**Hand-over note: wall barometer for a furniture and clock retailer**

The customer sells to people who furnish period rooms. He wants a mercury stick barometer with a thermometer, to hang indoors. He expects to sell 300 a year, only where mercury instruments are permitted.

**Use**
- Shows pressures from 640 to 790 mmHg, within 2 mmHg of a standard at 20 °C. A change of 3 mmHg must show as at least 2.5 mm.
- The owner marks today's reading by hand, with at most 3 N, and compares it tomorrow.
- Homes lie between sea level and 900 m. The weather indication is matched to the house once, without tools.
- The thermometer covers -20 to 45 °C, with at least 7 mm to the degree.

**On the wall**
- At most 1,200 mm high, 180 mm wide and 45 mm deep, with all fittings, as it hangs.
- At most 2.6 kg, because of the parcel rate.
- Hangs on one wall screw of 4 to 5 mm, with a head up to 10 mm. Owners accept one more screw of 3 mm.
- Carries 100 N in all, for the day somebody grabs it. It must stay plumb while it is being set.
- Heated rooms, 30 to 70 % humidity.

**Mercury and transport**
- At most 150 g of mercury in each.
- Leaves the shop filled and travels at any angle without spilling or taking in air. The owner can prepare it again for a house move.
- Survives 65 °C in a parked van.
- The barometer's and thermometer's glass comes out for repair without tools and without undoing any joinery.

**Money and maker**
- Works cost: 240 euros. Tooling: 1,000 euros in all.
- The maker is a small cabinet and instrument workshop. It blows no glass and has no press.

## Design

## What the weather and the wall ask for

Standard pressure holds up 760 mm of mercury, so the instrument is about a metre tall whatever I do. At 790 mmHg there must still be empty tube above the column. At 900 m the mean is about 682 mmHg, and the weather swings about that.

Three loads matter: 100 N through the hanger, the door's weight when it stands open, and a fingertip on the glassware.

Heights below are from the case's foot, depths from the wall.

## One piece of glass for the mercury

| Choice | Alternative | Why it loses |
|---|---|---|
| J-shaped siphon tube with a wide reservoir | Straight tube dipping in a pot | The pot adds a joint that must hold mercury at every angle |
| Reservoir bore 18.4 mm | Both limbs of one bore | Each surface moves half: 3 mmHg shows as 1.5 mm |
| Column bore 2.7 mm | 4 mm | The long limb alone holds 781 × 12.6 mm³ × 13.55 g/cm³ = 133 g; bend and reservoir take it past 150 g |
| Thermometer beside the tube | Thermometer below it | 846 + 65 × 7 = 1,301 mm, over the height limit |
| Door, with a marker sliding on the tube | Marker driven from outside by rack and knob | Cut gearing does not suit 240 euros |
| 2 mm pane | 3 mm | Adds 295 g and brings the whole to 2.65 kg |

The reservoir falls slightly as the column rises, so the scale is contracted by 18.4² / (18.4² + 2.7²) = 0.979. Three mmHg show as 2.9 mm. The reservoir's surface stands at 80 mm and the column's top at 840 mm at standard pressure. If the vacuum is lost, the levels meet at 96 mm, well below the cork at 138.

The reservoir is 22 mm outside and its cap 24 mm. The cap clears the scale sheet by 1 mm and the pane by 2, which sets the case's depth at 40 mm.

## Holding the glass at the right height

A tube that slips 2 mm reads 2 mmHg wrong, so friction clips should not carry it. The bend stands in a cork-lined brass trough, which also stops it turning. Two spring clips keep the tube upright, and two hold the thermometer. Lifting the tube 4 mm frees it from the trough, and it then pulls forward out of its clips.

## Shutting the mercury in

In use, air reaches the reservoir through a hollow glass vent in a bored cork. For carriage the case is leaned over until mercury fills the long limb. Then the vent is drawn and a plug takes its place: wool on a stainless wire shuts the 2.7 mm neck, and a small cork on the same wire shuts the stopper's hole. Stainless, because mercury attacks brass. Between journeys the plug stands in a blind hole in the case's floor.

## Marking yesterday and matching the house

The index is one bronze strip: a sprung clasp with two pointed wings, joined by a spine to a loose band, and 29.5 mm tall in all. The owner holds the band, so his push does not cock the clasp. The top edge travels from 618 to 882 mm, or 533 to 803 mmHg.

The weather plate slides on two pins, under a clamp knob. Its slot gives 89.6 mm of travel, from sea level to about 1,030 m. Half a turn of the M3 thread gives 0.25 mm of slack and frees it.

With bare ticks the owner would count 76 of them up to standard pressure. So figures about 3 mm high are engraved at every 20 mmHg, 5 °C and 100 m, with the unit above each row. The plate's lines part six bands of 20 mmHg, engraved from the top Dry, Set fair, Fair, Change, Rain and Stormy. The line between Fair and Change is set to the house's altitude.

## Hanging 100 N from a ring

The load passes from floor to back to top, then through an M4 stud and ball into the ring.

- Ring, 4.5 mm wire on a 22 mm radius: 0.318 × 100 × 22 / 8.95 = 78 MPa, or about 85 on the inside of the curve. Brass softened by soldering yields at about 100.
- Top, counting only the 10 mm of full-thickness wood beside the nut's seat: 100 × 126 / 4 / 240 = 13 MPa, low for mahogany.
- Glue between back and top: 100 / (5.7 × 137) = 0.13 MPa.

The door weighs about 0.9 kg. Swung right round, it pushes the case's foot sideways with 8.8 × 150 / 960 = 1.4 N. A 3 mm screw through the back, behind the left stile, takes this.

## Making 300 a year without a press

Dies would use up the tooling money, so flat metal is laser-cut and formed over simple mandrels. Clips, hinges and corks are stock items, to serve the cost.

| Pieces | Material | Process | What it asks of the shape |
|---|---|---|---|
| Case walls | Mahogany | Sawn, rebated on the router, jig-drilled, varnished | Grain lengthwise |
| Door stiles, rails | Mahogany | Sawn, routed, jig-drilled, varnished | Rebate corners of 3 mm radius |
| Glazing beads | Mahogany | Sawn, drilled, varnished | One section, plain ends |
| Back | 6 mm plywood | Routed, drilled | Hardly moves with humidity, so it is glued all round |
| Scale sheet | 1 mm card | Laser-cut, engraved | Thickness for ticks and figures 0.3 mm deep |
| Weather plate | Maple | Laser-cut, engraved; groove routed | Round groove ends |
| Knob, hanger ball, cap | Brass C360 | Turned, polished | Round shapes; a cap wall of 0.8 mm |
| Ring | Brass C260 | Bent, silver-soldered | A cross hole wide enough for the curve |
| Hooks, tube rest | Brass C260 | Laser-cut, bent, tumbled | One thickness |
| Index | Phosphor bronze | Laser-cut, formed, brass-plated | Formed smaller than the tube |
| Trough lining, index stop | Cork | Cut from sheet | Simple outlines |
| Plug wire | Stainless 304 | Headed and bent | A head to keep the wool on |

Bought: filled barometer tube, thermometer, vent, pane, hinges, clips, corks, wool, threaded insert, washers, pins, nut and screws.

## Glassware goes in last

1. Press the insert into the back. Glue on top, bottom and sides, and pin the back.
2. Paste in the scale sheet and press in the guide pins.
3. Close the ring through the ball, solder it, and bolt the ball to the top.
4. Fit clips, tube rest, index stop, weather plate and knob.
5. Glue the door frame, bed the pane, pin the beads. Hang the door and fit its two side hooks.
6. Stand the case up. Snap in the thermometer.
7. Put the stopper and index on the tube, and set it in the rest. Trim the charge against a standard, at about 3.7 g of mercury to the millimetre.
8. Stow the transit plug, or fit it for delivery.

## Check against the brief

| Target | Verdict |
|---|---|
| 640 to 790 mmHg | Met, with 20.5 mm of vacuum left at 790 |
| Within 2 mmHg | To be tested |
| 3 mmHg shows 2.5 mm | Met: 2.9 mm |
| Marker at most 3 N | To be tested; estimate 2.1 to 2.6 N. Pushed upward, that can exceed the glassware's weight of about 2.1 N, so the tube clips' grip must be measured too, and stiffer clips chosen if the tube lifts |
| Sea level to 900 m, no tools | Met, to about 1,030 m |
| Thermometer | Met: 7.8 mm to the degree, -40 to 55 °C |
| 1,200 × 180 × 45 mm | Met: 1,063 high with the ring raised, 157 over hinges and hooks, 40 deep |
| 2.6 kg | Met: 2.35 kg |
| One wall screw, 100 N | Met by the sums above, but the ring has less than a fifth in hand, so a pull test must confirm it; it leaves 32 mm for the screw's head |
| Plumb while being set | Met with the second screw |
| 30 to 70 % humidity | To be tested |
| 150 g of mercury | Met: 113 g |
| Travel at any angle | To be tested, and with it the owner's own plugging for a house move, by hand through the open door while the case leans |
| 65 °C | Thermometer met: its chamber takes about 20 degrees beyond 55. Plugged tube to be tested: some 35 mm³ of expanding mercury must pass the wool |
| Glass out without tools | Met: the hooks, the 4 mm lift and the spring clips all work by hand; the barometer tube comes out upright with its vent in, and is then leaned over and plugged, as leaning the case would mean undoing the second wall screw |
| 240 euros, 1,000 euros tooling | Open, not costed: prices of bought parts, workshop hours, and the jigs and mandrels must be added up before release |

Weak spots I accept:
- The vacuum at 790 mmHg is short, so a trace of air shows sooner.
- The cap's 2 mm to the pane leaves little for bent glassware.
- A wing bends under an estimated 1.6 N pressed on its tip from the front; the band must be used.
- The wings stand 11.5 mm in front of the scale, so the eye must be level.
- A wing can hide part of the figure or word behind it.
- Dry begins 40 mmHg above the house's mean, or 800 mmHg at sea level, which the weather hardly ever reaches. Set fair, from 780, is rare.
- Pressure ticks are 10 mmHg apart; the owner judges between them.
- The thermometer's clips partly cover its ticks near -20 and 23 °C.
- Above about 1,030 m the plate no longer reaches, though the altitude scale runs to 2,000.

design.py (build123d, millimetres) builds the pieces and their assembly, and ends with product, the parts list, where each made piece names the folder of its shop programs. Its other words: bodies: what moves as one, the first standing still; joins: how the copies of a body hold; joints: a tree, each at 0 in the pose drawn; after: joints that move first; holds_by: the pair that keeps a setting, or hand, or load; flexible: thin and springy; stops: copies that meet at the end of a range; order: each copy with the way it comes from, and how far; show: about six seconds of the product at work; stands: false if it is held, hung or bolted down; mounted: what a wall, door or bench holds; comes_out: pulls right out; slack: loose by nature, but captive; along: threaded on before the wire is fixed; in_place: wound, tied or threaded where it sits; yearly: how many are made in a year; spec: the ratings, loads, sizes and flows of such a product; aside: pushed off its place meanwhile.

FILE: design.py
"""Wall-hung siphon mercury barometer with a spirit thermometer, in a glazed mahogany case."""
from math import asin, atan2, cos, degrees, hypot, radians, sin

from build123d import *

# Places are given as x, height, and distance out from the wall. Flat pieces lie in XY, with z pointing out.

# Case
HEIGHT, WIDTH, DEPTH = 1010, 150, 40
WALL, CASE_DEPTH, REBATE = 12, 28, 6  # rebated corners and back
END_LENGTH = WIDTH - 2 * (WALL - REBATE)
FIT = 0.6  # the back and the short beads are cut this much under their room
BACK_T, BACK_WIDTH, BACK_HEIGHT = 6, END_LENGTH - FIT, HEIGHT - 2 * (WALL - REBATE) - FIT
SIDE_PINS, END_PINS = range(-450, 451, 180), (-30, 30)  # panel pins of the back and the beads
PIN_D, PIN_LENGTH, PIN_PILOT, PIN_DEPTH, PIN_INSET = 1, 15, 0.8, 9, WALL - REBATE / 2
BACK_PINS = ([(side * (WIDTH / 2 - PIN_INSET), HEIGHT / 2 + y) for side in (-1, 1) for y in SIDE_PINS]
             + [(x, z) for z in (HEIGHT - PIN_INSET, PIN_INSET) for x in END_PINS])
STEADY, STEADY_HOLE = (-59, 100), 3.5  # behind the stile, for a 3 mm wall screw that keeps the case plumb when the door is open
SCREW_D, PILOT, PILOT_DEPTH = 2, 1.4, 9  # wood screws of the fittings

# Door
FRAME, DOOR_T = 20, DEPTH - CASE_DEPTH
LAP = DOOR_T / 2  # half lap behind each mitre
BEAD, GLAZING_R = 6, 3  # glazing beads and the rebate's corners
PANE_T, PANE_ROOM = 2, 1
GLAZING_DEPTH = BEAD + PANE_T
WINDOW_W, WINDOW_H = WIDTH - 2 * FRAME, HEIGHT - 2 * FRAME
LONG_BEAD, SHORT_BEAD = WINDOW_H + 2 * (BEAD - GLAZING_R), WINDOW_W - FIT
HOOKS = (-380, 380)  # from half height
HINGES = (HOOKS[0], 0, HOOKS[1])
LEAF_LENGTH, LEAF_W, LEAF_T, LEAF_R, KNUCKLE = 50, 9, 1.2, 2, 3  # butt hinge 50 x 18, let in on the left side
LEAF_HOLES, LEAF_SUNK = [(6, along) for along in (-18, 0, 18)], KNUCKLE / 2 - LEAF_T
HOOK_T, HOOK_REACH, HOOK_EYE, HOOK_BAR, HOOK_BEAK, HOOK_HOLE, HOOK_PLAY = 1, 14, 8, 2.5, 4.5, 2.2, 0.5
TAB, TAB_R = 2.5, 1  # the beak's end is turned outward for the fingertip
CATCH_OUT = CASE_DEPTH + DOOR_T / 2
PIVOT_OUT = CATCH_OUT - HOOK_REACH
WASHER_D, WASHER_T, HOOK_GAP = 6, 1, 0.8  # the pivot screw squeezes a rubber washer under each hook by a fifth
CATCH_PROUD = 3  # the hook bears on the plain part of the screw's shank

# Hanger
BALL_D, BALL_RISE, BALL_HOLE, BALL_OUT = 17, 7, 6.5, 17
STUD_D, STUD_PITCH, STUD_LENGTH, STUD_THREAD, STUD_HOLE = 4, 0.7, 16.5, 8.5, 4.2  # M4
STUD_WASHER_T, NUT_SEAT_D, NUT_SEAT_DEPTH = 0.8, 12, 3  # the lock nut is sunk in the top
RING_R, RING_WIRE = 22, 4.5  # the butt is closed and silver-soldered once the ball is threaded on
RING_SINK = 0.75  # the curved wire lies this far off the hole's axis
RING_DROOP = degrees(atan2(BALL_RISE, DEPTH - BALL_OUT) - asin(RING_WIRE / 2 / hypot(BALL_RISE, DEPTH - BALL_OUT)))

# Glassware
SHEET_T = 1
FACE = BACK_T + SHEET_T
TUBE_D, TUBE_OUT = 7, FACE + 8
TUBE_X, TUBE_TOP, BEND_Z = -2, 892, 59
BORE, CISTERN_BORE = 2.7, 18.4
CISTERN_D, CISTERN_FOOT, CISTERN_TOP = 22, 71, 146
CISTERN_X, CISTERN_OUT = 16.5, 20
BEND_R = hypot(CISTERN_X - TUBE_X, CISTERN_OUT - TUBE_OUT) / 2
BEND_TURN = degrees(atan2(CISTERN_OUT - TUBE_OUT, CISTERN_X - TUBE_X))
LEVEL, STANDARD = 80, 760  # the reservoir's surface, and the unbroken column above it at 1,013 hPa, which places the scale
HEAD_D, HEAD_FOOT, HEAD_LENGTH = 2.3, 645, 240  # the column's moving top slides in its lower part as a rod
CAP_D, CAP_BORE, CAP_H, CAP_T, CAP_HOLE, CAP_EDGE = 24, 22.4, 13, 1, 7, 0.3
CORK_D, CORK_TIP, CORK_HOLE, CORK_T = 19.5, 18, 5.8, 8  # tapered, and glued in the cap, which seats on the rim
VENT_STEM, VENT_D, VENT_H, DOME_D, DOME_H, DOME_R = 6, 10, 42, 20, 6, 8
VENT_BORE, VENT_BELOW, VENT_LEAD, VENT_HOLE, VENT_HOLE_Z = 3, 18, 0.6, 1.5, 19
THERMO_X, THERMO_FOOT, THERMO_TOP, BULB_D, BULB_H, SPIRIT_TOP = -33, 13, 851, 15, 48, 515
THERMO_BORE, CHAMBER_D, CHAMBER_FOOT = 1.1, 4, 836  # the chamber at the top takes 20 degrees of overheating

# Seat under the bend: it carries the tube, gives it its height, and its trough keeps it from turning
SEAT_X, SEAT_OUT = (TUBE_X + CISTERN_X) / 2, (TUBE_OUT + CISTERN_OUT) / 2
SEAT_R, PAD_T, SEAT_REAR, SEAT_FRONT = 4.5, 1, 45, 60  # the cork-lined trough, and the degrees that it rises each way
SEAT_Z = BEND_Z - BEND_R - TUBE_D / 2 + SEAT_R
REST_T, REST_W, REST_R, REST_FOOT, REST_LIP = 1.5, 10, 2, 15, 1.6
REST_RAMP = (SEAT_OUT - FACE - REST_T - REST_R - (SEAT_R + PAD_T - REST_R) * cos(radians(SEAT_REAR))) / sin(radians(SEAT_REAR))
REST_BENDS = [(REST_FOOT, SEAT_REAR, REST_R), (REST_RAMP, SEAT_REAR + SEAT_FRONT, SEAT_R + PAD_T)]
REST_TOP = SEAT_Z + REST_FOOT + REST_RAMP * cos(radians(SEAT_REAR)) - (SEAT_R + PAD_T - REST_R) * sin(radians(SEAT_REAR))
REST_SCREW_D, REST_HOLE, REST_PILOT, REST_EDGE = 2.5, 2.7, 1.75, 4
REST_SCREW = (SEAT_X, REST_TOP - REST_EDGE)
STOP_Z, STOP_W, STOP_DEPTH, STOP_H = 882, 8, 5.5, 6  # a cork saddle behind the tube's top steadies it and stops the index

# Transit plug: it takes the vent's place for carriage. Its wool shuts the reservoir's neck, and its stopper the cork's hole
PLUG_WIRE, PLUG_LENGTH, PLUG_HEAD, PLUG_HEAD_T, EYE_R, EYE_TURN, EYE_END = 1.5, 112, 2.2, 0.8, 5, 270, 3.5
WOOL_TIP, WOOL_D, WOOL_LENGTH = 3, 4, 10
STOPPER_D, STOPPER_TIP, STOPPER_HOLE, STOPPER_LENGTH, STOPPER_AT = 7, 5, 1.3, 12, 86  # it slides stiffly on the wire
STOW_X, STOW_OUT, STOW_D, STOW_DEPTH = 59, 12, 3.3, 8  # between journeys it stands in a blind hole behind the stile

# Scales
TICK_W, TICK_DEPTH = 0.5, 0.3
SHEET_W, SHEET_H = WIDTH - 2 * WALL - 1, HEIGHT - 2 * WALL - 1
PER_MMHG = CISTERN_BORE ** 2 / (CISTERN_BORE ** 2 + BORE ** 2)  # the reservoir falls as the column rises
LADDER_W, LONG_TICK = 15, 20
PRESSURES = range(0, 801, 10)  # mmHg
DEGREE, FREEZING, TEMPERATURES = 7.8, 406, range(-42, 61)  # deg C
ALTITUDES, ALTITUDE_X, ALTITUDE_W, ALTITUDE_LONG = range(0, 2001, 50), 33, 5, 9  # metres
FIGURED_T, FIGURED_P, FIGURED_H = range(-40, 56, 5), range(0, 801, 20), range(0, 2001, 100)  # the ticks that carry figures
LETTER, LETTER_GAP, UNIT_RISE = 4, 1, 7  # type size, whose digits stand about 3 mm high

# Weather plate and its clamp
PLATE_W, PLATE_H, PLATE_T, PLATE_X, PLATE_Z = 30, 140, 4, 19, 805
PLATE_MARKS, PLATE_TICK, PLATE_LINE = range(-60, 61, 5), 3, 19  # mmHg about the middle line
WEATHER = {50: "Dry", 30: "Set fair", 10: "Fair", -10: "Change", -30: "Rain", -50: "Stormy"}  # at the middle of each band
SLOT_X, SLOT_W, SLOT_LOW, SLOT_HIGH = 8.5, 3.6, -53, 36  # the plate serves to 1,000 m; higher up the index is read by the sheet's scales
GROOVE_X, GROOVE_W, GROOVE_LENGTH, GROOVE_DEPTH = -4, 3.5, 130, 2
KNOB_X, KNOB_Z = PLATE_X + SLOT_X, 790
GUIDE_D, GUIDE_HOLE, GUIDE_LENGTH, GUIDE_PROUD = 3, 2.8, 8, 1.5
GUIDES = [(PLATE_X + GROOVE_X, KNOB_Z + rise) for rise in (-8, 25)]
KNOB_D, KNOB_RISE, COLLAR_D, COLLAR_T, NECK_D = 8, 7, 7, 1, 4
SHANK_D, SHANK_PITCH, SHANK_LENGTH, SHANK_THREAD = 3, 0.5, 10, 7  # M3
INSERT_D, INSERT_HOLE, INSERT_FLANGE, INSERT_SEAT, INSERT_FLANGE_T = 5, 4.8, 8, 8.5, 1

# Formed strips: half of each section, as (flat, turn, inside radius) from the middle, and a last flat
CLIP_T, CLIP_H, CLIP_HOLE = 0.6, 7, 2.2  # a stock tool clip, drawn 0.1 into the glass
CLIP_BENDS, CLIP_LIP = [(2.6, 125, 1.2), (1.4, -65, 1.5), (0.5, 55, 3.4), (0.3, -75, 1.5)], 3
CLIPS = [(x, z) for x in (THERMO_X, TUBE_X) for z in (251, 585)]
SHEET_HOLES = ([(at, CLIP_HOLE) for at in CLIPS] + [(REST_SCREW, REST_HOLE), (STEADY, STEADY_HOLE)]
               + [(at, 3.5) for at in GUIDES + [(KNOB_X, KNOB_Z)]])

# Index: a sprung clasp with two wings, and below it a band that guides it and is taken between finger and thumb
STRIP_T, GRIP_R, BAND_R = 0.3, 2.95, 3.4  # the clasp's arms are drawn as formed, 0.15 into the glass; the band runs free
SPINE_BEND, SPINE_EDGE = (0, 30, TUBE_D / 2), 0.4  # the spine joins clasp and band behind the glass
CLASP_BENDS, WING = [SPINE_BEND, (SPINE_EDGE, 90, GRIP_R), (0.8, -120, 1)], 18
BAND_BENDS, BAND_END = [SPINE_BEND, (SPINE_EDGE, 140, BAND_R)], 0.5
INDEX_Z, INDEX_H, CLASP_H, BAND_H, WING_TIP = 795, 29.5, 4, 6.5, 0.5

UP = (Align.CENTER, Align.CENTER, Align.MIN)
DOWN = (Align.CENTER, Align.CENTER, Align.MAX)
FROM_EDGE = (Align.MIN, Align.CENTER, Align.MIN)


def mark(mmhg):
    """Height of the column's top at a pressure."""
    return LEVEL + STANDARD + (mmhg - STANDARD) * PER_MMHG


def house_mark(metres):
    """Height of the column's top at the standard pressure of a house's altitude."""
    return mark(STANDARD * (1 - metres / 44330) ** 5.256)


def sheet_ticks():
    """Each scale's engraved lines, as (x, height, x, height): its ticks, then the two uprights of its ladder."""
    def ladder(left, width, rungs):
        low, high = min(z for z, _, _ in rungs), max(z for z, _, _ in rungs)
        return [(left - a, z, left + width + b, z) for z, a, b in rungs] + [(x, low, x, high) for x in (left, left + width)]
    over = (LONG_TICK - LADDER_W) / 2
    thermo = [(FREEZING + t * DEGREE, over * (t % 5 == 0), 0) for t in TEMPERATURES]
    pressure = [(mark(p), *[over * (p % 100 == 0 or p == STANDARD)] * 2) for p in PRESSURES]
    altitude = [(house_mark(h), 0, (ALTITUDE_LONG - ALTITUDE_W) * (h % 500 == 0)) for h in ALTITUDES]
    return {"thermometer": ladder(THERMO_X - LADDER_W / 2, LADDER_W, thermo),
            "pressure": ladder(TUBE_X - LADDER_W / 2, LADDER_W, pressure),
            "altitude": ladder(ALTITUDE_X, ALTITUDE_W, altitude)}


def sheet_figures():
    """Each scale's figures with the unit above them, as (x, height, text), and the end of the text that lies at x."""
    def row(x, figures, unit, end):
        return [(x, z, text) for z, text in figures + [(max(z for z, _ in figures) + UNIT_RISE, unit)]], end
    beside_ladder = LONG_TICK / 2 + LETTER_GAP
    return [row(THERMO_X - beside_ladder, [(FREEZING + t * DEGREE, str(t)) for t in FIGURED_T], "C", Align.MAX),
            row(TUBE_X - beside_ladder, [(mark(p), str(p)) for p in FIGURED_P], "mmHg", Align.MAX),
            row(ALTITUDE_X + ALTITUDE_LONG + LETTER_GAP, [(house_mark(h), str(h)) for h in FIGURED_H], "m", Align.MIN)]


def plate_ticks():
    """A tick every 5 mmHg, a line between the kinds of weather every 20, and a mark toward the altitude scale."""
    left = -PLATE_W / 2 + 0.5
    ticks = [(left, p * PER_MMHG, left + (PLATE_LINE if p in range(-40, 41, 20) else PLATE_TICK), p * PER_MMHG) for p in PLATE_MARKS]
    return ticks + [(-left - PLATE_TICK, 0, -left, 0)]


def plate_words():
    """The kinds of weather, between the short ticks and the clamp knob."""
    middle = -PLATE_W / 2 + 0.5 + (PLATE_TICK + PLATE_LINE) / 2
    return [(middle, p * PER_MMHG, word) for p, word in WEATHER.items()]


def engraving(lines, top):
    with BuildPart() as grooves:
        with BuildSketch(Plane.XY.offset(top)):
            for x0, y0, x1, y1 in lines:
                with Locations(((x0 + x1) / 2, (y0 + y1) / 2)):
                    Rectangle(x1 - x0 + TICK_W, y1 - y0 + TICK_W)
        extrude(amount=-TICK_DEPTH)
    return grooves.part


def lettering(rows, top, end=Align.CENTER):
    """Engraved figures or words, each given as (x, height, text)."""
    with BuildPart() as letters:
        with BuildSketch(Plane.XY.offset(top)):
            for x, y, text in rows:
                with Locations((x, y)):
                    Text(text, LETTER, align=(end, Align.CENTER))
        extrude(amount=-TICK_DEPTH)
    return letters.part


def strip_section(bends, last, t, symmetric=True):
    """A formed strip; its outer face starts at the origin along +x, and it curls toward +y."""
    with BuildSketch() as section:
        with BuildLine():
            at, way = Vector(0, t / 2), Vector(1, 0)
            for flat, turn, radius in bends:
                if flat:
                    at = Line(at, at + way * flat) @ 1
                bend = JernArc(at, way, radius + t / 2, turn)
                at, way = bend @ 1, bend % 1
            Line(at, at + way * last)
        trace(line_width=t)
        if symmetric:
            mirror(about=Plane.YZ)
    return section.sketch


def hinge_recesses(joint):
    """Recesses and pilot holes for the hinges in an outer edge, on both sides of the door's joint."""
    with BuildPart() as cut:
        with BuildSketch(Plane.YZ):
            with Locations(*[(y, joint) for y in HINGES]):
                RectangleRounded(LEAF_LENGTH, 2 * LEAF_W, LEAF_R)
        extrude(amount=KNUCKLE / 2)
        with BuildSketch(Plane.YZ):
            with Locations(*[(y + along, joint + side * across) for y in HINGES for across, along in LEAF_HOLES for side in (-1, 1)]):
                Circle(PILOT / 2)
        extrude(amount=PILOT_DEPTH)
    return cut.part


def edge_pilots(out):
    """Pilot holes for the hooks' screws, in an outer edge."""
    with BuildPart() as cut:
        with BuildSketch(Plane.YZ):
            with Locations(*[(y, out) for y in HOOKS]):
                Circle(PILOT / 2)
        extrude(amount=PILOT_DEPTH)
    return cut.part


# Walls and door frame: x runs in from the outer edge, y along the grain
def case_wall(length, pins):
    with BuildPart() as wall:
        Box(WALL, length, CASE_DEPTH, align=FROM_EDGE)
        with Locations((WALL - REBATE, 0)):
            Box(REBATE, length, BACK_T, align=FROM_EDGE, mode=Mode.SUBTRACT)
        with Locations(*[(PIN_INSET, y, BACK_T) for y in pins]):
            Cylinder(PIN_PILOT / 2, PIN_DEPTH, align=UP, mode=Mode.SUBTRACT)
    return wall.part


def case_side():
    with BuildPart() as side:
        add(case_wall(HEIGHT, SIDE_PINS))
        with Locations(*[(WALL - REBATE, end * (HEIGHT - WALL) / 2) for end in (-1, 1)]):
            Box(REBATE, WALL, CASE_DEPTH, align=FROM_EDGE, mode=Mode.SUBTRACT)
    return side.part


def make_hinge_side():
    with BuildPart() as side:
        add(case_side())
        add(hinge_recesses(CASE_DEPTH), mode=Mode.SUBTRACT)
    return side.part


def make_hook_side():
    with BuildPart() as side:
        add(case_side())
        add(edge_pilots(PIVOT_OUT), mode=Mode.SUBTRACT)
    return side.part


def make_case_top():
    with BuildPart() as top:
        add(case_wall(END_LENGTH, END_PINS))
        with Locations(Plane.YZ.offset(WALL)), Locations((0, BALL_OUT)):
            CounterBoreHole(STUD_HOLE / 2, NUT_SEAT_D / 2, NUT_SEAT_DEPTH)
    return top.part


def make_case_bottom():
    with BuildPart() as bottom:
        add(case_wall(END_LENGTH, END_PINS))
        with Locations(Plane.YZ.offset(WALL)), Locations((-STOW_X, STOW_OUT)):
            Hole(STOW_D / 2, STOW_DEPTH)
    return bottom.part


def glazing_rebate(length, pins):
    with BuildPart() as cut:
        with BuildSketch():
            with Locations((2 * FRAME - BEAD, 0)):
                RectangleRounded(2 * FRAME, length - 2 * (FRAME - BEAD), GLAZING_R)
        extrude(amount=GLAZING_DEPTH)
        with BuildSketch(Plane.YZ.offset(FRAME - BEAD)):
            with Locations(*[(y, BEAD / 2) for y in pins]):
                Circle(PIN_PILOT / 2)
        extrude(amount=-PIN_DEPTH)
    return cut.part


def mitred(length):
    return [(0, -length / 2), (FRAME, FRAME - length / 2), (FRAME, length / 2 - FRAME), (0, length / 2)]


def stile():
    with BuildPart() as stile:
        Box(FRAME, HEIGHT, LAP, align=FROM_EDGE)
        with BuildSketch():
            Polygon(*mitred(HEIGHT), align=None)
        extrude(amount=DOOR_T)
        add(glazing_rebate(HEIGHT, SIDE_PINS), mode=Mode.SUBTRACT)
    return stile.part


def make_hinge_stile():
    with BuildPart() as hinged:
        add(stile())
        add(hinge_recesses(0), mode=Mode.SUBTRACT)
    return hinged.part


def make_hook_stile():
    with BuildPart() as hooked:
        add(stile())
        add(edge_pilots(CATCH_OUT - CASE_DEPTH), mode=Mode.SUBTRACT)
    return hooked.part


def make_door_rail():
    with BuildPart() as rail:
        with BuildSketch():
            Polygon(*mitred(WIDTH), align=None)
        extrude(amount=DOOR_T)
        with Locations(*[(0, end * (WIDTH - FRAME) / 2) for end in (-1, 1)]):
            Box(FRAME, FRAME, LAP, align=FROM_EDGE, mode=Mode.SUBTRACT)
        add(glazing_rebate(WIDTH, END_PINS), mode=Mode.SUBTRACT)
    return rail.part


def bead(length, pins):
    with BuildPart() as strip:
        Box(BEAD, length, BEAD, align=FROM_EDGE)
        with Locations(Plane.YZ.offset(BEAD)), Locations(*[(y, BEAD / 2) for y in pins]):
            Hole(PIN_PILOT / 2)
    return strip.part


def make_long_bead():
    return bead(LONG_BEAD, SIDE_PINS)


def make_short_bead():
    return bead(SHORT_BEAD, END_PINS)


def make_pane():
    with BuildPart() as pane:
        with BuildSketch():
            RectangleRounded(WINDOW_W + 2 * (BEAD - PANE_ROOM), WINDOW_H + 2 * (BEAD - PANE_ROOM), GLAZING_R)
        extrude(amount=PANE_T)
    return pane.part


# Back and scales: y is the height in the case
def make_back():
    with BuildPart() as back:
        with Locations((0, HEIGHT / 2)):
            Box(BACK_WIDTH, BACK_HEIGHT, BACK_T, align=UP)
        with Locations(*CLIPS):
            Hole(PILOT / 2)
        with Locations(*BACK_PINS):
            Hole(PIN_PILOT / 2)
        with Locations(*GUIDES):
            Hole(GUIDE_HOLE / 2)
        with Locations(Location((KNOB_X, KNOB_Z), (180, 0, 0))):
            CounterBoreHole(INSERT_HOLE / 2, INSERT_SEAT / 2, INSERT_FLANGE_T)
        with Locations(REST_SCREW):
            Hole(REST_PILOT / 2)
        with Locations(STEADY):
            Hole(STEADY_HOLE / 2)
    return back.part


def make_scale_sheet():
    with BuildPart() as sheet:
        with BuildSketch():
            with Locations((0, HEIGHT / 2)):
                Rectangle(SHEET_W, SHEET_H)
            for at, d in SHEET_HOLES:
                with Locations(at):
                    Circle(d / 2, mode=Mode.SUBTRACT)
        extrude(amount=SHEET_T)
        for lines in sheet_ticks().values():
            add(engraving(lines, SHEET_T), mode=Mode.SUBTRACT)
        for rows, end in sheet_figures():
            add(lettering(rows, SHEET_T, end), mode=Mode.SUBTRACT)
    return sheet.part


def make_weather_plate():
    with BuildPart() as plate:
        with BuildSketch():
            Rectangle(PLATE_W, PLATE_H)
            with Locations((SLOT_X, (SLOT_LOW + SLOT_HIGH) / 2)):
                SlotCenterToCenter(SLOT_HIGH - SLOT_LOW, SLOT_W, rotation=90, mode=Mode.SUBTRACT)
        extrude(amount=PLATE_T)
        with BuildSketch():
            with Locations((GROOVE_X, 0)):
                SlotOverall(GROOVE_LENGTH, GROOVE_W, rotation=90)
        extrude(amount=GROOVE_DEPTH, mode=Mode.SUBTRACT)
        add(engraving(plate_ticks(), PLATE_T), mode=Mode.SUBTRACT)
        add(lettering(plate_words(), PLATE_T), mode=Mode.SUBTRACT)
    return plate.part


def make_knob():
    with BuildPart() as knob:
        Cylinder(SHANK_D / 2, SHANK_LENGTH, align=DOWN)
        Cylinder(COLLAR_D / 2, COLLAR_T, align=UP)
        Cylinder(NECK_D / 2, KNOB_RISE, align=UP)
        with Locations((0, 0, KNOB_RISE)):
            Sphere(KNOB_D / 2)
    return knob.part

def make_insert():
    with BuildPart() as insert:
        Cylinder(INSERT_FLANGE / 2, INSERT_FLANGE_T, align=UP)
        Cylinder(INSERT_D / 2, BACK_T, align=UP)
        Hole(SHANK_D / 2)
    return insert.part


# Fittings
def hinge_leaf(side):
    """Lying open, with the pin along y. Side -1 is the case's leaf, with the outer knuckles and the pin; +1 is the door's."""
    third, lying = LEAF_LENGTH / 3, (90, 0, 0)
    with BuildPart() as leaf:
        with BuildSketch(Plane.XY.offset(-LEAF_SUNK)):
            RectangleRounded(2 * LEAF_W, LEAF_LENGTH, LEAF_R)
            split(bisect_by=Plane.YZ, keep=Keep.TOP if side > 0 else Keep.BOTTOM)
        extrude(amount=-LEAF_T)
        with Locations(*[(side * x, y, -LEAF_SUNK) for x, y in LEAF_HOLES]):
            CounterSinkHole(SCREW_D / 2 + 0.1, SCREW_D, counter_sink_angle=90)
        Cylinder(KNUCKLE / 2, LEAF_LENGTH, rotation=lying)
        with Locations(*[(0, y) for y in ([0] if side < 0 else [-third, third])]):
            Cylinder(KNUCKLE / 2 + 0.1, third + 0.1, rotation=lying, mode=Mode.SUBTRACT)
        Cylinder(KNUCKLE / 4, LEAF_LENGTH, rotation=lying, mode=Mode.ADD if side < 0 else Mode.SUBTRACT)
    return leaf.part


def hook_outline(beak):
    """The eye is at the origin; the bar rests on the catch screw, and the beak hangs down in front of it."""
    rest, throat = SCREW_D / 2, HOOK_REACH + SCREW_D / 2 + HOOK_PLAY
    with BuildSketch() as outline:
        Polygon((0, rest), (throat, rest), (throat, -beak), (throat + HOOK_BAR, -beak),
                (throat + HOOK_BAR, rest + HOOK_BAR), (0, rest + HOOK_BAR), align=None)
        fillet(outline.vertices().group_by(Axis.Y)[-1].sort_by(Axis.X)[-1], HOOK_BAR)
        Circle(HOOK_EYE / 2)
        Circle(HOOK_HOLE / 2, mode=Mode.SUBTRACT)
    return outline.sketch


def make_hook():
    with BuildPart() as hook:
        extrude(hook_outline(HOOK_BEAK), HOOK_T)
        revolve(hook.faces().sort_by(Axis.Y)[0], Axis((0, -HOOK_BEAK, -TAB_R), (1, 0, 0)), 90)
        extrude(hook.faces().sort_by(Axis.Z)[0], TAB)
        fillet(hook.edges().filter_by(Axis.Y).group_by(Axis.Z)[0], HOOK_T)
    return hook.part

def make_hanger_ball():
    with BuildPart() as ball:
        with Locations((0, 0, BALL_RISE)):
            Sphere(BALL_D / 2)
            Cylinder(BALL_HOLE / 2, BALL_D, rotation=(0, 90, 0), mode=Mode.SUBTRACT)
        split(bisect_by=Plane.XY)
        Cylinder(STUD_D / 2, STUD_LENGTH, align=DOWN)
    return ball.part


def make_hanger_ring():
    with BuildPart() as ring:
        Torus(RING_R, RING_WIRE / 2)
    return ring.part


def make_tube_rest():
    """The origin is the top of its foot; x runs down the sheet, and y points out."""
    with BuildPart() as rest:
        extrude(strip_section(REST_BENDS, REST_LIP, REST_T, symmetric=False), REST_W / 2, both=True)
        with Locations(Plane.XZ), Locations((REST_EDGE, 0)):
            Cylinder(REST_HOLE / 2, REST_T, align=DOWN, mode=Mode.SUBTRACT)
    return rest.part


def make_rest_pad():
    """About the trough's axis; +x is down."""
    with BuildPart() as pad:
        with BuildSketch(Plane.XZ.rotated((0, 0, -SEAT_REAR))):
            with Locations((SEAT_R, 0)):
                Rectangle(PAD_T, REST_W, align=(Align.MIN, Align.CENTER))
        revolve(revolution_arc=SEAT_REAR + SEAT_FRONT)
    return pad.part


def make_index_stop():
    with BuildPart() as stop:
        with BuildSketch():
            Rectangle(STOP_W, STOP_DEPTH, align=(Align.CENTER, Align.MAX))
            with Locations((0, FACE - TUBE_OUT)):
                Circle(TUBE_D / 2, mode=Mode.SUBTRACT)
        extrude(amount=STOP_H)
    return stop.part


def make_index():
    """The reading edge lies at z = 0."""
    with BuildPart() as index:
        extrude(strip_section(CLASP_BENDS, WING, STRIP_T), CLASP_H, dir=(0, 0, -1))
        tip = index.part.bounding_box().max.X
        with BuildSketch(Plane.XZ):
            Polygon((tip - WING, -CLASP_H), (tip, -CLASP_H), (tip, -WING_TIP), align=None)
            mirror(about=Plane.YZ)
        extrude(amount=2 * TUBE_D, both=True, mode=Mode.SUBTRACT)
        extrude(strip_section([SPINE_BEND], SPINE_EDGE, STRIP_T), INDEX_H, dir=(0, 0, -1))
        extrude(Pos(0, 0, -INDEX_H) * strip_section(BAND_BENDS, BAND_END, STRIP_T), BAND_H, dir=(0, 0, 1))
    return index.part


def make_plug_wire():
    """It stands on its head, which keeps the wool on; the eye is toward -y."""
    with BuildPart() as wire:
        with BuildLine(Plane.YZ):
            Line((0, 0), (0, PLUG_LENGTH))
            CenterArc((-EYE_R, PLUG_LENGTH), EYE_R, 0, EYE_TURN)
            PolarLine((-EYE_R, PLUG_LENGTH - EYE_R), EYE_END, 90 + EYE_TURN)
        with BuildSketch():
            Circle(PLUG_WIRE / 2)
        sweep()
        Cylinder(PLUG_HEAD / 2, PLUG_HEAD_T, align=UP)
    return wire.part


def make_plug_wool():
    with BuildPart() as wool:
        Cone(WOOL_TIP / 2, WOOL_D / 2, WOOL_LENGTH, align=UP)
        add(make_plug_wire(), mode=Mode.SUBTRACT)
    return wool.part


def make_cap():
    """The underside of its top lies at z = 0."""
    with BuildPart() as cap:
        with Locations((0, 0, CAP_T)):
            Cylinder(CAP_D / 2, CAP_H, align=DOWN)
        chamfer(cap.edges().filter_by(GeomType.CIRCLE), CAP_EDGE)
        Cylinder(CAP_BORE / 2, CAP_H, align=DOWN, mode=Mode.SUBTRACT)
        Hole(CAP_HOLE / 2)
    return cap.part


# Glassware: z is the height in the case
def limb(d, low, high):
    """A round rod with a domed top."""
    with BuildPart() as rod:
        with Locations((0, 0, low)):
            Cylinder(d / 2, high - low - d / 2, align=UP)
        with Locations((0, 0, high - d / 2)):
            Sphere(d / 2)
    return rod.part


def siphon(d, top, cistern_d, cistern_top):
    """The long limb on the z axis, the bend, and the reservoir toward +x."""
    with BuildPart() as shape:
        add(limb(d, BEND_Z, top))
        with BuildSketch(Plane.XY.offset(BEND_Z)):
            Circle(d / 2)
        revolve(axis=Axis((BEND_R, 0, BEND_Z), (0, -1, 0)), revolution_arc=180)
        with BuildSketch(Plane.XZ.shift_origin((2 * BEND_R, 0, 0))):
            with BuildLine():
                Spline((d / 2, BEND_Z), (cistern_d / 2, CISTERN_FOOT), tangents=[(0.2, 1), (0.2, 1)])
                Polyline((cistern_d / 2, CISTERN_FOOT), (cistern_d / 2, cistern_top), (0, cistern_top), (0, BEND_Z), (d / 2, BEND_Z))
            make_face()
        revolve(axis=Axis((2 * BEND_R, 0, 0), (0, 0, 1)))
    return shape.part


def make_barometer_tube():
    with BuildPart() as tube:
        add(siphon(TUBE_D, TUBE_TOP, CISTERN_D, CISTERN_TOP))
        add(siphon(BORE, TUBE_TOP - (TUBE_D - BORE) / 2, CISTERN_BORE, CISTERN_TOP), mode=Mode.SUBTRACT)
    return tube.part


def make_mercury():
    with BuildPart() as mercury:
        add(siphon(BORE, HEAD_FOOT, CISTERN_BORE, LEVEL))
        with Locations((0, 0, HEAD_FOOT)):
            Hole(HEAD_D / 2 + 0.03, HEAD_LENGTH)
    return mercury.part


def make_mercury_head():
    return limb(HEAD_D, mark(STANDARD) - HEAD_LENGTH, mark(STANDARD))


def make_vent():
    """Its domed foot, by which it is drawn, seats on the cap at z = 0; air enters by a hole at the back of the hollow flame."""
    with BuildPart() as vent:
        with BuildSketch(Plane.XZ):
            with BuildLine():
                stem = VENT_STEM / 2
                Polyline((0, 22), (VENT_BORE / 2, 22), (VENT_BORE / 2, -VENT_BELOW), (stem - VENT_LEAD, -VENT_BELOW),
                         (stem, 4 * VENT_LEAD - VENT_BELOW), (stem, 0), (DOME_D / 2, 0))
                RadiusArc((DOME_D / 2, 0), (stem, DOME_H), -DOME_R)
                Line((stem, DOME_H), (stem, 11))
                Spline((stem, 11), (VENT_D / 2, 20), (3.3, 32), (0.6, VENT_H))
                Polyline((0.6, VENT_H), (0, VENT_H), (0, 22))
            make_face()
        revolve()
        with BuildSketch(Plane.XZ):
            with Locations((0, VENT_HOLE_Z)):
                Circle(VENT_HOLE / 2)
        extrude(amount=-VENT_D, mode=Mode.SUBTRACT)
    return vent.part


def make_thermometer_bulb():
    """The filled bulb, with the thread of spirit that stands in the stem."""
    with BuildPart() as bulb:
        with BuildSketch(Plane.XZ):
            with Locations((0, THERMO_FOOT + BULB_H / 2)):
                SlotOverall(BULB_H, BULB_D, rotation=90)
            split(bisect_by=Plane.YZ)
        revolve()
        add(limb(THERMO_BORE, THERMO_FOOT + BULB_H / 2, SPIRIT_TOP))
    return bulb.part


def make_thermometer_stem():
    with BuildPart() as stem:
        add(limb(TUBE_D, THERMO_FOOT + BULB_H / 2, THERMO_TOP))
        add(limb(THERMO_BORE, SPIRIT_TOP - THERMO_BORE, THERMO_TOP - TUBE_D / 2), mode=Mode.SUBTRACT)
        add(limb(CHAMBER_D, CHAMBER_FOOT, THERMO_TOP - (TUBE_D - CHAMBER_D) / 2), mode=Mode.SUBTRACT)
        add(make_thermometer_bulb(), mode=Mode.SUBTRACT)
    return stem.part


# Standard parts
def wood_screw(d, length, countersunk=False):
    """Slotted."""
    with BuildPart() as screw:
        with BuildSketch(Plane.XZ):
            with BuildLine():
                neck = (d / 2, -d / 2 if countersunk else 0)
                Polyline((0, 0 if countersunk else 0.7 * d), (0, -length), (d / 2, 1.2 * d - length), neck, (d, 0))
                Line((d, 0), (0, 0)) if countersunk else RadiusArc((d, 0), (0, 0.7 * d), -1.1 * d)
            make_face()
        revolve()
        with Locations((0, 0, (-0.2 if countersunk else 0.35) * d)):
            Box(d / 4, 2 * d, d / 2, align=UP, mode=Mode.SUBTRACT)
    return screw.part


def panel_pin():
    with BuildPart() as pin:
        Cylinder(PIN_D / 2, PIN_LENGTH, align=DOWN)
        Cylinder(0.8, 0.6, align=DOWN)
    return pin.part


def guide_pin():
    with BuildPart() as pin:
        Cylinder(GUIDE_D / 2, GUIDE_LENGTH, align=UP)
        chamfer(pin.edges().filter_by(GeomType.CIRCLE), 0.3)
    return pin.part


def washer(bore, outside, t):
    with BuildPart() as ring:
        Cylinder(outside / 2, t, align=UP)
        Hole(bore / 2)
    return ring.part


def lock_nut(d, flats, height, collar):
    with BuildPart() as nut:
        with BuildSketch():
            RegularPolygon(flats / 2, 6, major_radius=False)
        extrude(amount=height)
        Cylinder(flats / 2 - 0.2, height + collar, align=UP)
        Hole(d / 2)
    return nut.part


def tool_clip():
    with BuildPart() as clip:
        extrude(strip_section(CLIP_BENDS, CLIP_LIP, CLIP_T), CLIP_H / 2, both=True)
        with BuildSketch(Plane.XZ):
            Circle(CLIP_HOLE / 2)
        extrude(amount=-CLIP_T, mode=Mode.SUBTRACT)
    return clip.part


def bored_cork(d, tip, length, hole):
    """It stands on its small end."""
    with BuildPart() as cork:
        Cone(tip / 2, d / 2, length, align=UP)
        Hole(hole / 2)
    return cork.part


def upright(x, z, out):
    return Location((x, -out, z))


def flat(x, z, out):
    """Local y is up, and local z points out from the wall."""
    return Location((x, -out, z), (90, 0, 0))


def downward(x, z, out):
    """Local x is down, and local y points out from the wall."""
    return Location(Plane((x, -out, z), (0, 0, -1), (-1, 0, 0)))


def edges(out):
    """Left, right, top and bottom: local x points inward."""
    return [flat(x, z, out) * Rot(0, 0, turn) for x, z, turn in
            ((-WIDTH / 2, HEIGHT / 2, 0), (WIDTH / 2, HEIGHT / 2, 180), (0, HEIGHT, -90), (0, 0, 90))]


def beside(y, out, proud):
    """On the right side: local x points out from the wall, y up, z into the wood."""
    return Location(Plane((WIDTH / 2 + proud, -out, HEIGHT / 2 + y), (0, -1, 0), (-1, 0, 0)))


if __name__ == "__main__":
    left, right, top, bottom = edges(0)
    door_left, door_right, door_top, door_bottom = edges(CASE_DEPTH)
    hinges = [Location(Plane(upright(-WIDTH / 2, HEIGHT / 2 + y, CASE_DEPTH).position, (0, -1, 0), (-1, 0, 0))) for y in HINGES]
    in_rebate, over = Pos(FRAME - BEAD, 0), Rot(180, 0, 0)
    through_bead = Location((FRAME, 0, BEAD / 2), (0, 90, 0))
    j_tube = upright(TUBE_X, 0, TUBE_OUT) * Rot(0, 0, -BEND_TURN)
    mouth = upright(CISTERN_X, CISTERN_TOP, CISTERN_OUT)
    hanger = upright(0, HEIGHT, BALL_OUT)
    stowed = upright(STOW_X, WALL - STOW_DEPTH, STOW_OUT)
    facing = Rot(0, 0, 180)
    rail, long_bead, short_bead, pin = make_door_rail(), make_long_bead(), make_short_bead(), panel_pin()
    case_leaf, door_leaf, hook, clip = hinge_leaf(-1), hinge_leaf(1), make_hook(), tool_clip()
    hinge_screw, hook_screw, clip_screw = wood_screw(SCREW_D, 8, True), wood_screw(SCREW_D, 10), wood_screw(SCREW_D, 7)
    assembly = Compound(children=[
        flat(0, 0, 0) * make_back(),  # Back-1
        left * make_hinge_side(),  # Hinge side-1
        right * make_hook_side(),  # Hook side-1
        top * make_case_top(),  # Case top-1
        bottom * make_case_bottom(),  # Case bottom-1
        *[flat(*at, 0) * over * pin for at in BACK_PINS],  # Panel pin
        flat(0, 0, BACK_T) * make_scale_sheet(),  # Scale sheet-1
        flat(KNOB_X, KNOB_Z, 0) * make_insert(),  # Insert-1
        *[flat(*at, FACE + GUIDE_PROUD) * over * guide_pin() for at in GUIDES],  # Guide pin
        flat(PLATE_X, PLATE_Z, FACE) * make_weather_plate(),  # Weather plate-1
        flat(KNOB_X, KNOB_Z, FACE + PLATE_T) * make_knob(),  # Knob-1
        hanger * make_hanger_ball(),  # Hanger ball-1
        hanger * Location((0, 0, BALL_RISE), (RING_DROOP, 0, 0)) * Pos(0, RING_SINK - RING_R) * make_hanger_ring(),  # Hanger ring-1
        hanger * Pos(0, 0, NUT_SEAT_DEPTH - WALL) * over * washer(4.3, 9, STUD_WASHER_T),  # Hanger washer-1
        hanger * Pos(0, 0, NUT_SEAT_DEPTH - WALL - STUD_WASHER_T) * over * lock_nut(STUD_D, 7, 3.2, 1.8),  # Hanger nut-1
        *[upright(*at, FACE) * facing * clip for at in CLIPS],  # Tube clip
        *[flat(*at, FACE + CLIP_T) * clip_screw for at in CLIPS],  # Clip screw
        downward(SEAT_X, REST_TOP, FACE) * make_tube_rest(),  # Tube rest-1
        downward(SEAT_X, SEAT_Z, SEAT_OUT) * make_rest_pad(),  # Rest pad-1
        flat(*REST_SCREW, FACE + REST_T) * wood_screw(REST_SCREW_D, 8),  # Rest screw-1
        upright(TUBE_X, STOP_Z, FACE) * make_index_stop(),  # Index stop-1
        upright(THERMO_X, 0, TUBE_OUT) * make_thermometer_stem(),  # Thermometer stem-1
        upright(THERMO_X, 0, TUBE_OUT) * make_thermometer_bulb(),  # Thermometer bulb-1
        j_tube * make_barometer_tube(),  # Barometer tube-1
        j_tube * make_mercury(),  # Mercury-1
        j_tube * make_mercury_head(),  # Mercury head-1
        mouth * Pos(0, 0, -CORK_T) * bored_cork(CORK_D, CORK_TIP, CORK_T, CORK_HOLE),  # Cork-1
        mouth * make_cap(),  # Cap-1
        mouth * Pos(0, 0, CAP_T) * make_vent(),  # Vent-1
        upright(TUBE_X, INDEX_Z, TUBE_OUT - TUBE_D / 2 - STRIP_T) * facing * make_index(),  # Index-1
        stowed * make_plug_wire(),  # Plug wire-1
        stowed * make_plug_wool(),  # Plug wool-1
        stowed * Pos(0, 0, STOPPER_AT) * bored_cork(STOPPER_D, STOPPER_TIP, STOPPER_LENGTH, STOPPER_HOLE),  # Plug stopper-1
        door_left * make_hinge_stile(),  # Hinge stile-1
        door_right * make_hook_stile(),  # Hook stile-1
        *[place * rail for place in (door_top, door_bottom)],  # Door rail
        flat(0, HEIGHT / 2, CASE_DEPTH + BEAD) * make_pane(),  # Pane-1
        *[place * in_rebate * long_bead for place in (door_left, door_right)],  # Long bead
        *[place * in_rebate * short_bead for place in (door_top, door_bottom)],  # Short bead
        *[place * Pos(0, y) * through_bead * pin for place in (door_left, door_right) for y in SIDE_PINS],  # Bead pin
        *[place * Pos(0, y) * through_bead * pin for place in (door_top, door_bottom) for y in END_PINS],  # Bead pin
        *[place * case_leaf for place in hinges],  # Case leaf
        *[place * door_leaf for place in hinges],  # Door leaf
        *[place * Pos(side * x, y, -LEAF_SUNK) * hinge_screw for side in (-1, 1) for place in hinges for x, y in LEAF_HOLES],  # Hinge screw
        *[beside(y, PIVOT_OUT, WASHER_T) * washer(HOOK_HOLE, WASHER_D, WASHER_T) for y in HOOKS],  # Hook washer
        *[beside(y, PIVOT_OUT, HOOK_GAP + HOOK_T) * hook for y in HOOKS],  # Hook
        *[beside(y, PIVOT_OUT, HOOK_GAP + HOOK_T) * over * hook_screw for y in HOOKS],  # Hook screw
        *[beside(y, CATCH_OUT, CATCH_PROUD) * over * hook_screw for y in HOOKS],  # Hook screw
    ])


def made(name, material, finish, **more):
    return {name: {"folder": name.lower().replace(" ", "_"), "material": material, "finish": finish, **more}}


def copies(name, last, first=1):
    return [f"{name}-{n}" for n in range(first, last + 1)]


def male(d, pitch, start, end):
    return [{"male": True, "d": d, "pitch": pitch, "from": [0, 0, start], "to": [0, 0, end]}]


def round_head(d, length, plain=0):
    return {"bought": f"slotted round-head brass wood screw {d} x {length}", "material": "brass", "finish": "brass",
            "threads": male(d, -0.45 * d, -plain, -length)}


BAROMETER = "filled siphon barometer tube 7 x 2.7 with 22 mm reservoir"
THERMOMETER = "spirit thermometer -40 to 55 C, 7 mm stem"
HINGE = {"bought": "brass butt hinge 50 x 18, round corners", "material": "brass", "finish": "brass"}
PIN = {"bought": "panel pin nail 1 x 15", "material": "steel", "finish": "steel"}
WALLS = ["Hinge side-1", "Hook side-1", "Case top-1", "Case bottom-1"]
STILES, RAILS = ["Hinge stile-1", "Hook stile-1"], copies("Door rail", 2)
BEADS = copies("Long bead", 2) + copies("Short bead", 2)
PIN_SIDES = [side for side, row in enumerate((SIDE_PINS, SIDE_PINS, END_PINS, END_PINS)) for _ in row]
LEAF_SCREWS = len(HINGES) * len(LEAF_HOLES)
DOOR = (STILES + RAILS + BEADS + ["Pane-1"] + copies("Bead pin", len(PIN_SIDES)) + copies("Door leaf", len(HINGES))
        + copies("Hinge screw", 2 * LEAF_SCREWS, LEAF_SCREWS + 1) + copies("Hook screw", 4, 3))
DOOR_OPEN = {name: [-WIDTH, -DEPTH, -FRAME] for name in DOOR}
HOOK_JOINTS, HOOK_SWING = ("lower hook", "upper hook"), 360 - degrees(asin((SCREW_D + HOOK_BAR) / HOOK_REACH))
UNHOOKED = {"ring": 90 + RING_DROOP, "lower hook": 90, "upper hook": 90}
PLATE_RANGE = [KNOB_Z - PLATE_Z - SLOT_HIGH - (SLOT_W - SHANK_D) / 2, KNOB_Z - PLATE_Z - SLOT_LOW + (SLOT_W - SHANK_D) / 2]

INDEX_RANGE = [CLIPS[-1][1] + CLIP_H / 2 + INDEX_H - INDEX_Z, STOP_Z - INDEX_Z]
FRONT, REAR, ABOVE, BELOW, RIGHT, LEFT = [0, -1, 0], [0, 1, 0], [0, 0, 1], [0, 0, -1], [1, 0, 0], [-1, 0, 0]
ON_TUBE = {"type": "slide", "on": "case", "at": [TUBE_X, -TUBE_OUT, INDEX_Z], "axis": ABOVE}

product = {
    "name": "Siphon mercury barometer with thermometer",
    "yearly": 300,
    "pieces": {
        **made("Back", "plywood", "plywood"),
        **{key: piece for name in ("Hinge side", "Hook side", "Case top", "Case bottom", "Hinge stile", "Hook stile", "Door rail", "Long bead", "Short bead")
           for key, piece in made(name, "mahogany", "mahogany").items()},
        **made("Scale sheet", "card", "#c4b98c card"),
        **made("Weather plate", "maple", "#c4b07c varnish"),
        **made("Knob", "brass C360", "brass", threads=male(SHANK_D, SHANK_PITCH, SHANK_THREAD - SHANK_LENGTH, -SHANK_LENGTH)),
        **made("Hanger ball", "brass C360", "brass", threads=male(STUD_D, STUD_PITCH, STUD_THREAD - STUD_LENGTH, -STUD_LENGTH)),
        **made("Hanger ring", "brass C260", "brass", set=True),
        **made("Cap", "brass C360", "brass"),
        **made("Hook", "brass C260", "brass"),
        **made("Index", "phosphor bronze", "brass", flexible=True),
        **made("Index stop", "cork", "cork"),
        **made("Tube rest", "brass C260", "brass"),
        **made("Rest pad", "cork", "cork"),
        **made("Plug wire", "stainless steel 304", "steel"),
        "Plug wool": {"bought": "wool yarn, wound tight", "material": "felt", "finish": "#e8e0c8 felt"},
        "Plug stopper": {"bought": "tapered cork 7 x 5 x 12, pierced", "material": "cork", "finish": "cork"},
        "Cork": {"bought": "tapered cork 19.5 x 18 x 8, bored 5.8", "material": "cork", "finish": "cork"},
        "Tube clip": {"bought": "plastic-coated spring tool clip for 7 mm", "material": "spring steel", "finish": "#2e2e2a plastic", "flexible": True},
        "Pane": {"bought": "float glass pane 980 x 120 x 2, corners ground R3", "material": "glass", "finish": "clear", "grams": 590},
        "Barometer tube": {"bought": BAROMETER, "material": "glass", "finish": "clear", "grams": 200},  # 87 of glass and 113 of mercury
        "Mercury": {"bought": BAROMETER, "material": "mercury", "finish": "steel"},
        "Mercury head": {"bought": BAROMETER, "material": "mercury", "finish": "steel"},  # one liquid with the rest
        "Vent": {"bought": "pointed glass vent stopper, 6 mm stem", "material": "glass", "finish": "clear", "grams": 7},

        "Thermometer stem": {"bought": THERMOMETER, "material": "glass", "finish": "clear", "grams": 72},
        "Thermometer bulb": {"bought": THERMOMETER, "material": "glass", "finish": "#6e1020 plastic", "grams": 10},  # red spirit in thin glass, one with the stem
        "Case leaf": HINGE, "Door leaf": HINGE, "Panel pin": PIN, "Bead pin": PIN,
        "Insert": {"bought": "flanged knurled brass insert M3 x 6", "material": "brass", "finish": "brass",
                   "threads": [{"male": False, "d": SHANK_D, "pitch": SHANK_PITCH, "from": [0, 0, 0], "to": [0, 0, BACK_T]}]},
        "Guide pin": {"bought": "ISO2338 3x8"},
        "Hanger washer": {"bought": "ISO7089 M4"},
        "Hanger nut": {"bought": "ISO10511 M4"},
        "Hook washer": {"bought": "rubber washer 2.2 x 6 x 1", "material": "rubber EPDM", "finish": "black rubber"},
        "Hinge screw": {"bought": "WOOD 2x8", "finish": "brass"},
        "Hook screw": round_head(SCREW_D, 10, CATCH_PROUD),
        "Clip screw": round_head(SCREW_D, 7),
        "Rest screw": round_head(REST_SCREW_D, 8),
    },
    "bodies": {
        "case": ["Back-1"],
        "door": DOOR,
        "lower hook": ["Hook-1"], "upper hook": ["Hook-2"], "ring": ["Hanger ring-1"], "plate": ["Weather plate-1"], "knob": ["Knob-1"],
        "index": ["Index-1"], "column": ["Mercury head-1"],
    },
    "joins": [
        *[[side, end, "glue"] for side in WALLS[:2] for end in WALLS[2:]],
        *[["Back-1", other, "glue"] for other in WALLS + ["Scale sheet-1"]],
        *[[stile, rail, "glue"] for stile in STILES for rail in RAILS],
        *[["Pane-1", member, "glue"] for member in STILES + RAILS],  # a thin bed of glazing compound on the lip
        *[["Back-1", other, "press"] for other in ["Insert-1"] + copies("Guide pin", 2)],
        *[[f"Tube clip-{n}", "Thermometer stem-1" if x == THERMO_X else "Barometer tube-1", "clamp"] for n, (x, _) in enumerate(CLIPS, 1)],
        ["Tube rest-1", "Rest pad-1", "glue"], ["Scale sheet-1", "Index stop-1", "glue"],
        *[[f"Panel pin-{n}", WALLS[side], "press"] for n, side in enumerate(PIN_SIDES, 1)],
        *[[f"Bead pin-{n}", wood[side], "press"] for n, side in enumerate(PIN_SIDES, 1) for wood in (BEADS, STILES + RAILS)],
        ["Cap-1", "Cork-1", "glue"], ["Cork-1", "Barometer tube-1", "press"], ["Vent-1", "Cork-1", "press"],
        ["Plug wool-1", "Plug wire-1", "tie"], ["Plug stopper-1", "Plug wire-1", "press"], ["Plug wool-1", "Case bottom-1", "press"],
    ],
    "joints": [
        {"name": "door", "type": "hinge", "on": "case", "moves": "door", "at": [-WIDTH / 2, -CASE_DEPTH, 0], "axis": BELOW,
         "range": [0, 180], "after": UNHOOKED, "holds_by": "hand"},
        *[{"name": name, "type": "hinge", "on": "case", "moves": name, "at": [WIDTH / 2, -PIVOT_OUT, HEIGHT / 2 + y], "axis": LEFT,
           "range": [0, HOOK_SWING], "holds_by": [f"Hook washer-{n}", f"Hook-{n}"]} for n, name, y in zip((1, 2), HOOK_JOINTS, HOOKS)],
        # the ring can also rock sideways and run round through the ball
        {"name": "ring", "type": "hinge", "on": "case", "moves": "ring", "at": [0, -BALL_OUT, HEIGHT + BALL_RISE], "axis": LEFT, "slack": True},
        {"name": "knob", "type": "screw", "on": "case", "moves": "knob", "at": [KNOB_X, -FACE, KNOB_Z], "axis": FRONT, "pitch": SHANK_PITCH,
         "range": [0, 11 * 360], "comes_out": True},
        {"name": "plate", "type": "slide", "on": "case", "moves": "plate", "at": [PLATE_X, -FACE, PLATE_Z], "axis": ABOVE,
         "range": PLATE_RANGE, "after": {"knob": 180}, "holds_by": ["Knob-1", "Weather plate-1"]},
        # the index can also swivel a little on the glass
        {**ON_TUBE, "name": "index", "moves": "index", "range": INDEX_RANGE, "holds_by": ["Index-1", "Barometer tube-1"]},
        # from a deep low at 2,000 m to a high at sea level; the liquid itself is free over the whole bore
        {**ON_TUBE, "name": "column", "moves": "column", "range": [mark(570) - mark(STANDARD), mark(800) - mark(STANDARD)], "holds_by": "load"},
    ],
    "stops": [
        {"joint": "door", "at": 0, "between": ["Hook stile-1", "Hook side-1"]},
        {"joint": "door", "at": 180, "between": ["Hinge stile-1", "Hinge side-1"]},
        *[{"joint": name, "at": end, "between": [f"Hook-{n}", f"Hook screw-{n + 2}"]} for n, name in enumerate(HOOK_JOINTS, 1) for end in (0, HOOK_SWING)],
        *[{"joint": "plate", "at": end, "between": ["Weather plate-1", "Knob-1"]} for end in PLATE_RANGE],
        *[{"joint": "index", "at": end, "between": ["Index-1", stop]} for end, stop in zip(INDEX_RANGE, ("Tube clip-4", "Index stop-1"))],
    ],
    "order": [
        {"put": ["Back-1"]},
        {"put": ["Insert-1"], "from": REAR, "travel": 10},
        {"put": WALLS[2:], "from": FRONT, "travel": 20},
        {"put": WALLS[:1], "from": LEFT, "travel": 20},
        {"put": WALLS[1:2], "from": RIGHT, "travel": 20},
        {"put": copies("Panel pin", len(PIN_SIDES)), "from": REAR, "travel": 20},
        {"put": ["Scale sheet-1"], "from": FRONT, "travel": 30},
        {"put": copies("Guide pin", 2), "from": FRONT, "travel": 30},
        {"group": "hanger", "steps": [{"put": ["Hanger ring-1"]}, {"put": ["Hanger ball-1"], "along": "Hanger ring-1"}]},
        {"put": ["@hanger"], "from": ABOVE, "travel": 25},
        {"put": ["Hanger washer-1"], "from": BELOW, "travel": 10},
        {"put": ["Hanger nut-1"], "from": BELOW, "travel": 10},
        *[{"put": copies(name, len(CLIPS)), "from": FRONT, "travel": 30} for name in ("Tube clip", "Clip screw")],
        {"group": "rest", "steps": [{"put": ["Tube rest-1"]}, {"put": ["Rest pad-1"], "from": ABOVE, "travel": 25}]},
        *[{"put": [name], "from": FRONT, "travel": 30} for name in ("@rest", "Rest screw-1", "Index stop-1", "Weather plate-1", "Knob-1")],
        {"group": "door", "steps": [
            {"put": STILES},
            {"put": RAILS, "from": FRONT, "travel": 15},
            *[{"put": step, "from": REAR, "travel": 15} for step in (["Pane-1"], BEADS[:2], BEADS[2:])],
            *[{"put": [f"Bead pin-{n}" for n, at in enumerate(PIN_SIDES, 1) if at == side], "from": way, "travel": 20}
              for side, way in enumerate((RIGHT, LEFT, BELOW, ABOVE))]]},
        {"put": ["@door"], "path": [[0, 0, -10], [0, -40, 0]]},
        *[{"put": [f"Case leaf-{n}", f"Door leaf-{n}"], "from": LEFT, "travel": 10} for n in range(1, len(HINGES) + 1)],
        {"put": copies("Hinge screw", 2 * LEAF_SCREWS), "from": LEFT, "travel": 15},
        *[{"put": step, "from": RIGHT, "travel": 15} for step in (copies("Hook washer", 2), copies("Hook", 2), copies("Hook screw", 4))],
        # the case is finished and stands upright; the glassware goes in last, through the open door
        {"put": ["Thermometer stem-1", "Thermometer bulb-1"], "from": FRONT, "travel": 30, "aside": DOOR_OPEN},
        {"group": "stopper", "steps": [{"put": ["Cap-1"]}, {"put": ["Cork-1"], "from": BELOW, "travel": 20}, {"put": ["Vent-1"], "from": ABOVE, "travel": 30}]},
        {"group": "tube", "steps": [
            {"put": ["Barometer tube-1", "Mercury-1", "Mercury head-1"]},
            {"put": ["@stopper"], "from": ABOVE, "travel": 30},
            {"put": ["Index-1"], "from": ABOVE, "travel": 135}]},
        {"put": ["@tube"], "path": [[0, 0, 4], [0, -30, 0]], "aside": DOOR_OPEN},
        {"group": "plug", "steps": [{"put": ["Plug wire-1"]}, {"put": ["Plug stopper-1"], "from": BELOW, "travel": 105}, {"put": ["Plug wool-1"], "in_place": "wound"}]},
        {"put": ["@plug"], "path": [[0, 0, 10], [0, -30, 0]], "aside": DOOR_OPEN},
    ],
    "show": [
        {"move": {"ring": UNHOOKED["ring"]}, "seconds": 0.6},
        {"move": {"column": 20}, "seconds": 1},
        {"move": {"lower hook": 90, "upper hook": 90}, "seconds": 0.5},
        {"move": {"door": 115}, "seconds": 1.1},
        {"move": {"knob": 180}, "seconds": 0.3},
        {"move": {"plate": mark(STANDARD) - PLATE_Z}, "seconds": 0.6},
        {"move": {"knob": 0}, "seconds": 0.3},
        {"move": {"index": mark(STANDARD) + 20 - INDEX_Z}, "seconds": 0.9},
        {"move": {"door": 0}, "seconds": 1},
        {"move": {"lower hook": 0, "upper hook": 0}, "seconds": 0.4},
    ],
    "stands": False,
    # in use the ring is raised and carries the weight on one wall screw; a second, through the back, only steadies the foot
    "mounted": ["Hanger ring-1", "Back-1"],
    "spec": {
        "size": [None, None, HEIGHT + BALL_RISE + BALL_D / 2], "grams": 2350,
        "loads": [{"on": "Case bottom-1", "newtons": 100, "way": BELOW}],  # the hanger's rating
        "flows": [{"of": "air", "bar": 0.05, "in": [CISTERN_X, VENT_D / 2 - 1 - CISTERN_OUT, CISTERN_TOP + CAP_T + VENT_HOLE_Z],
                   "out": [CISTERN_X, -CISTERN_OUT, LEVEL + 10], "bore": 1}],
    },
}
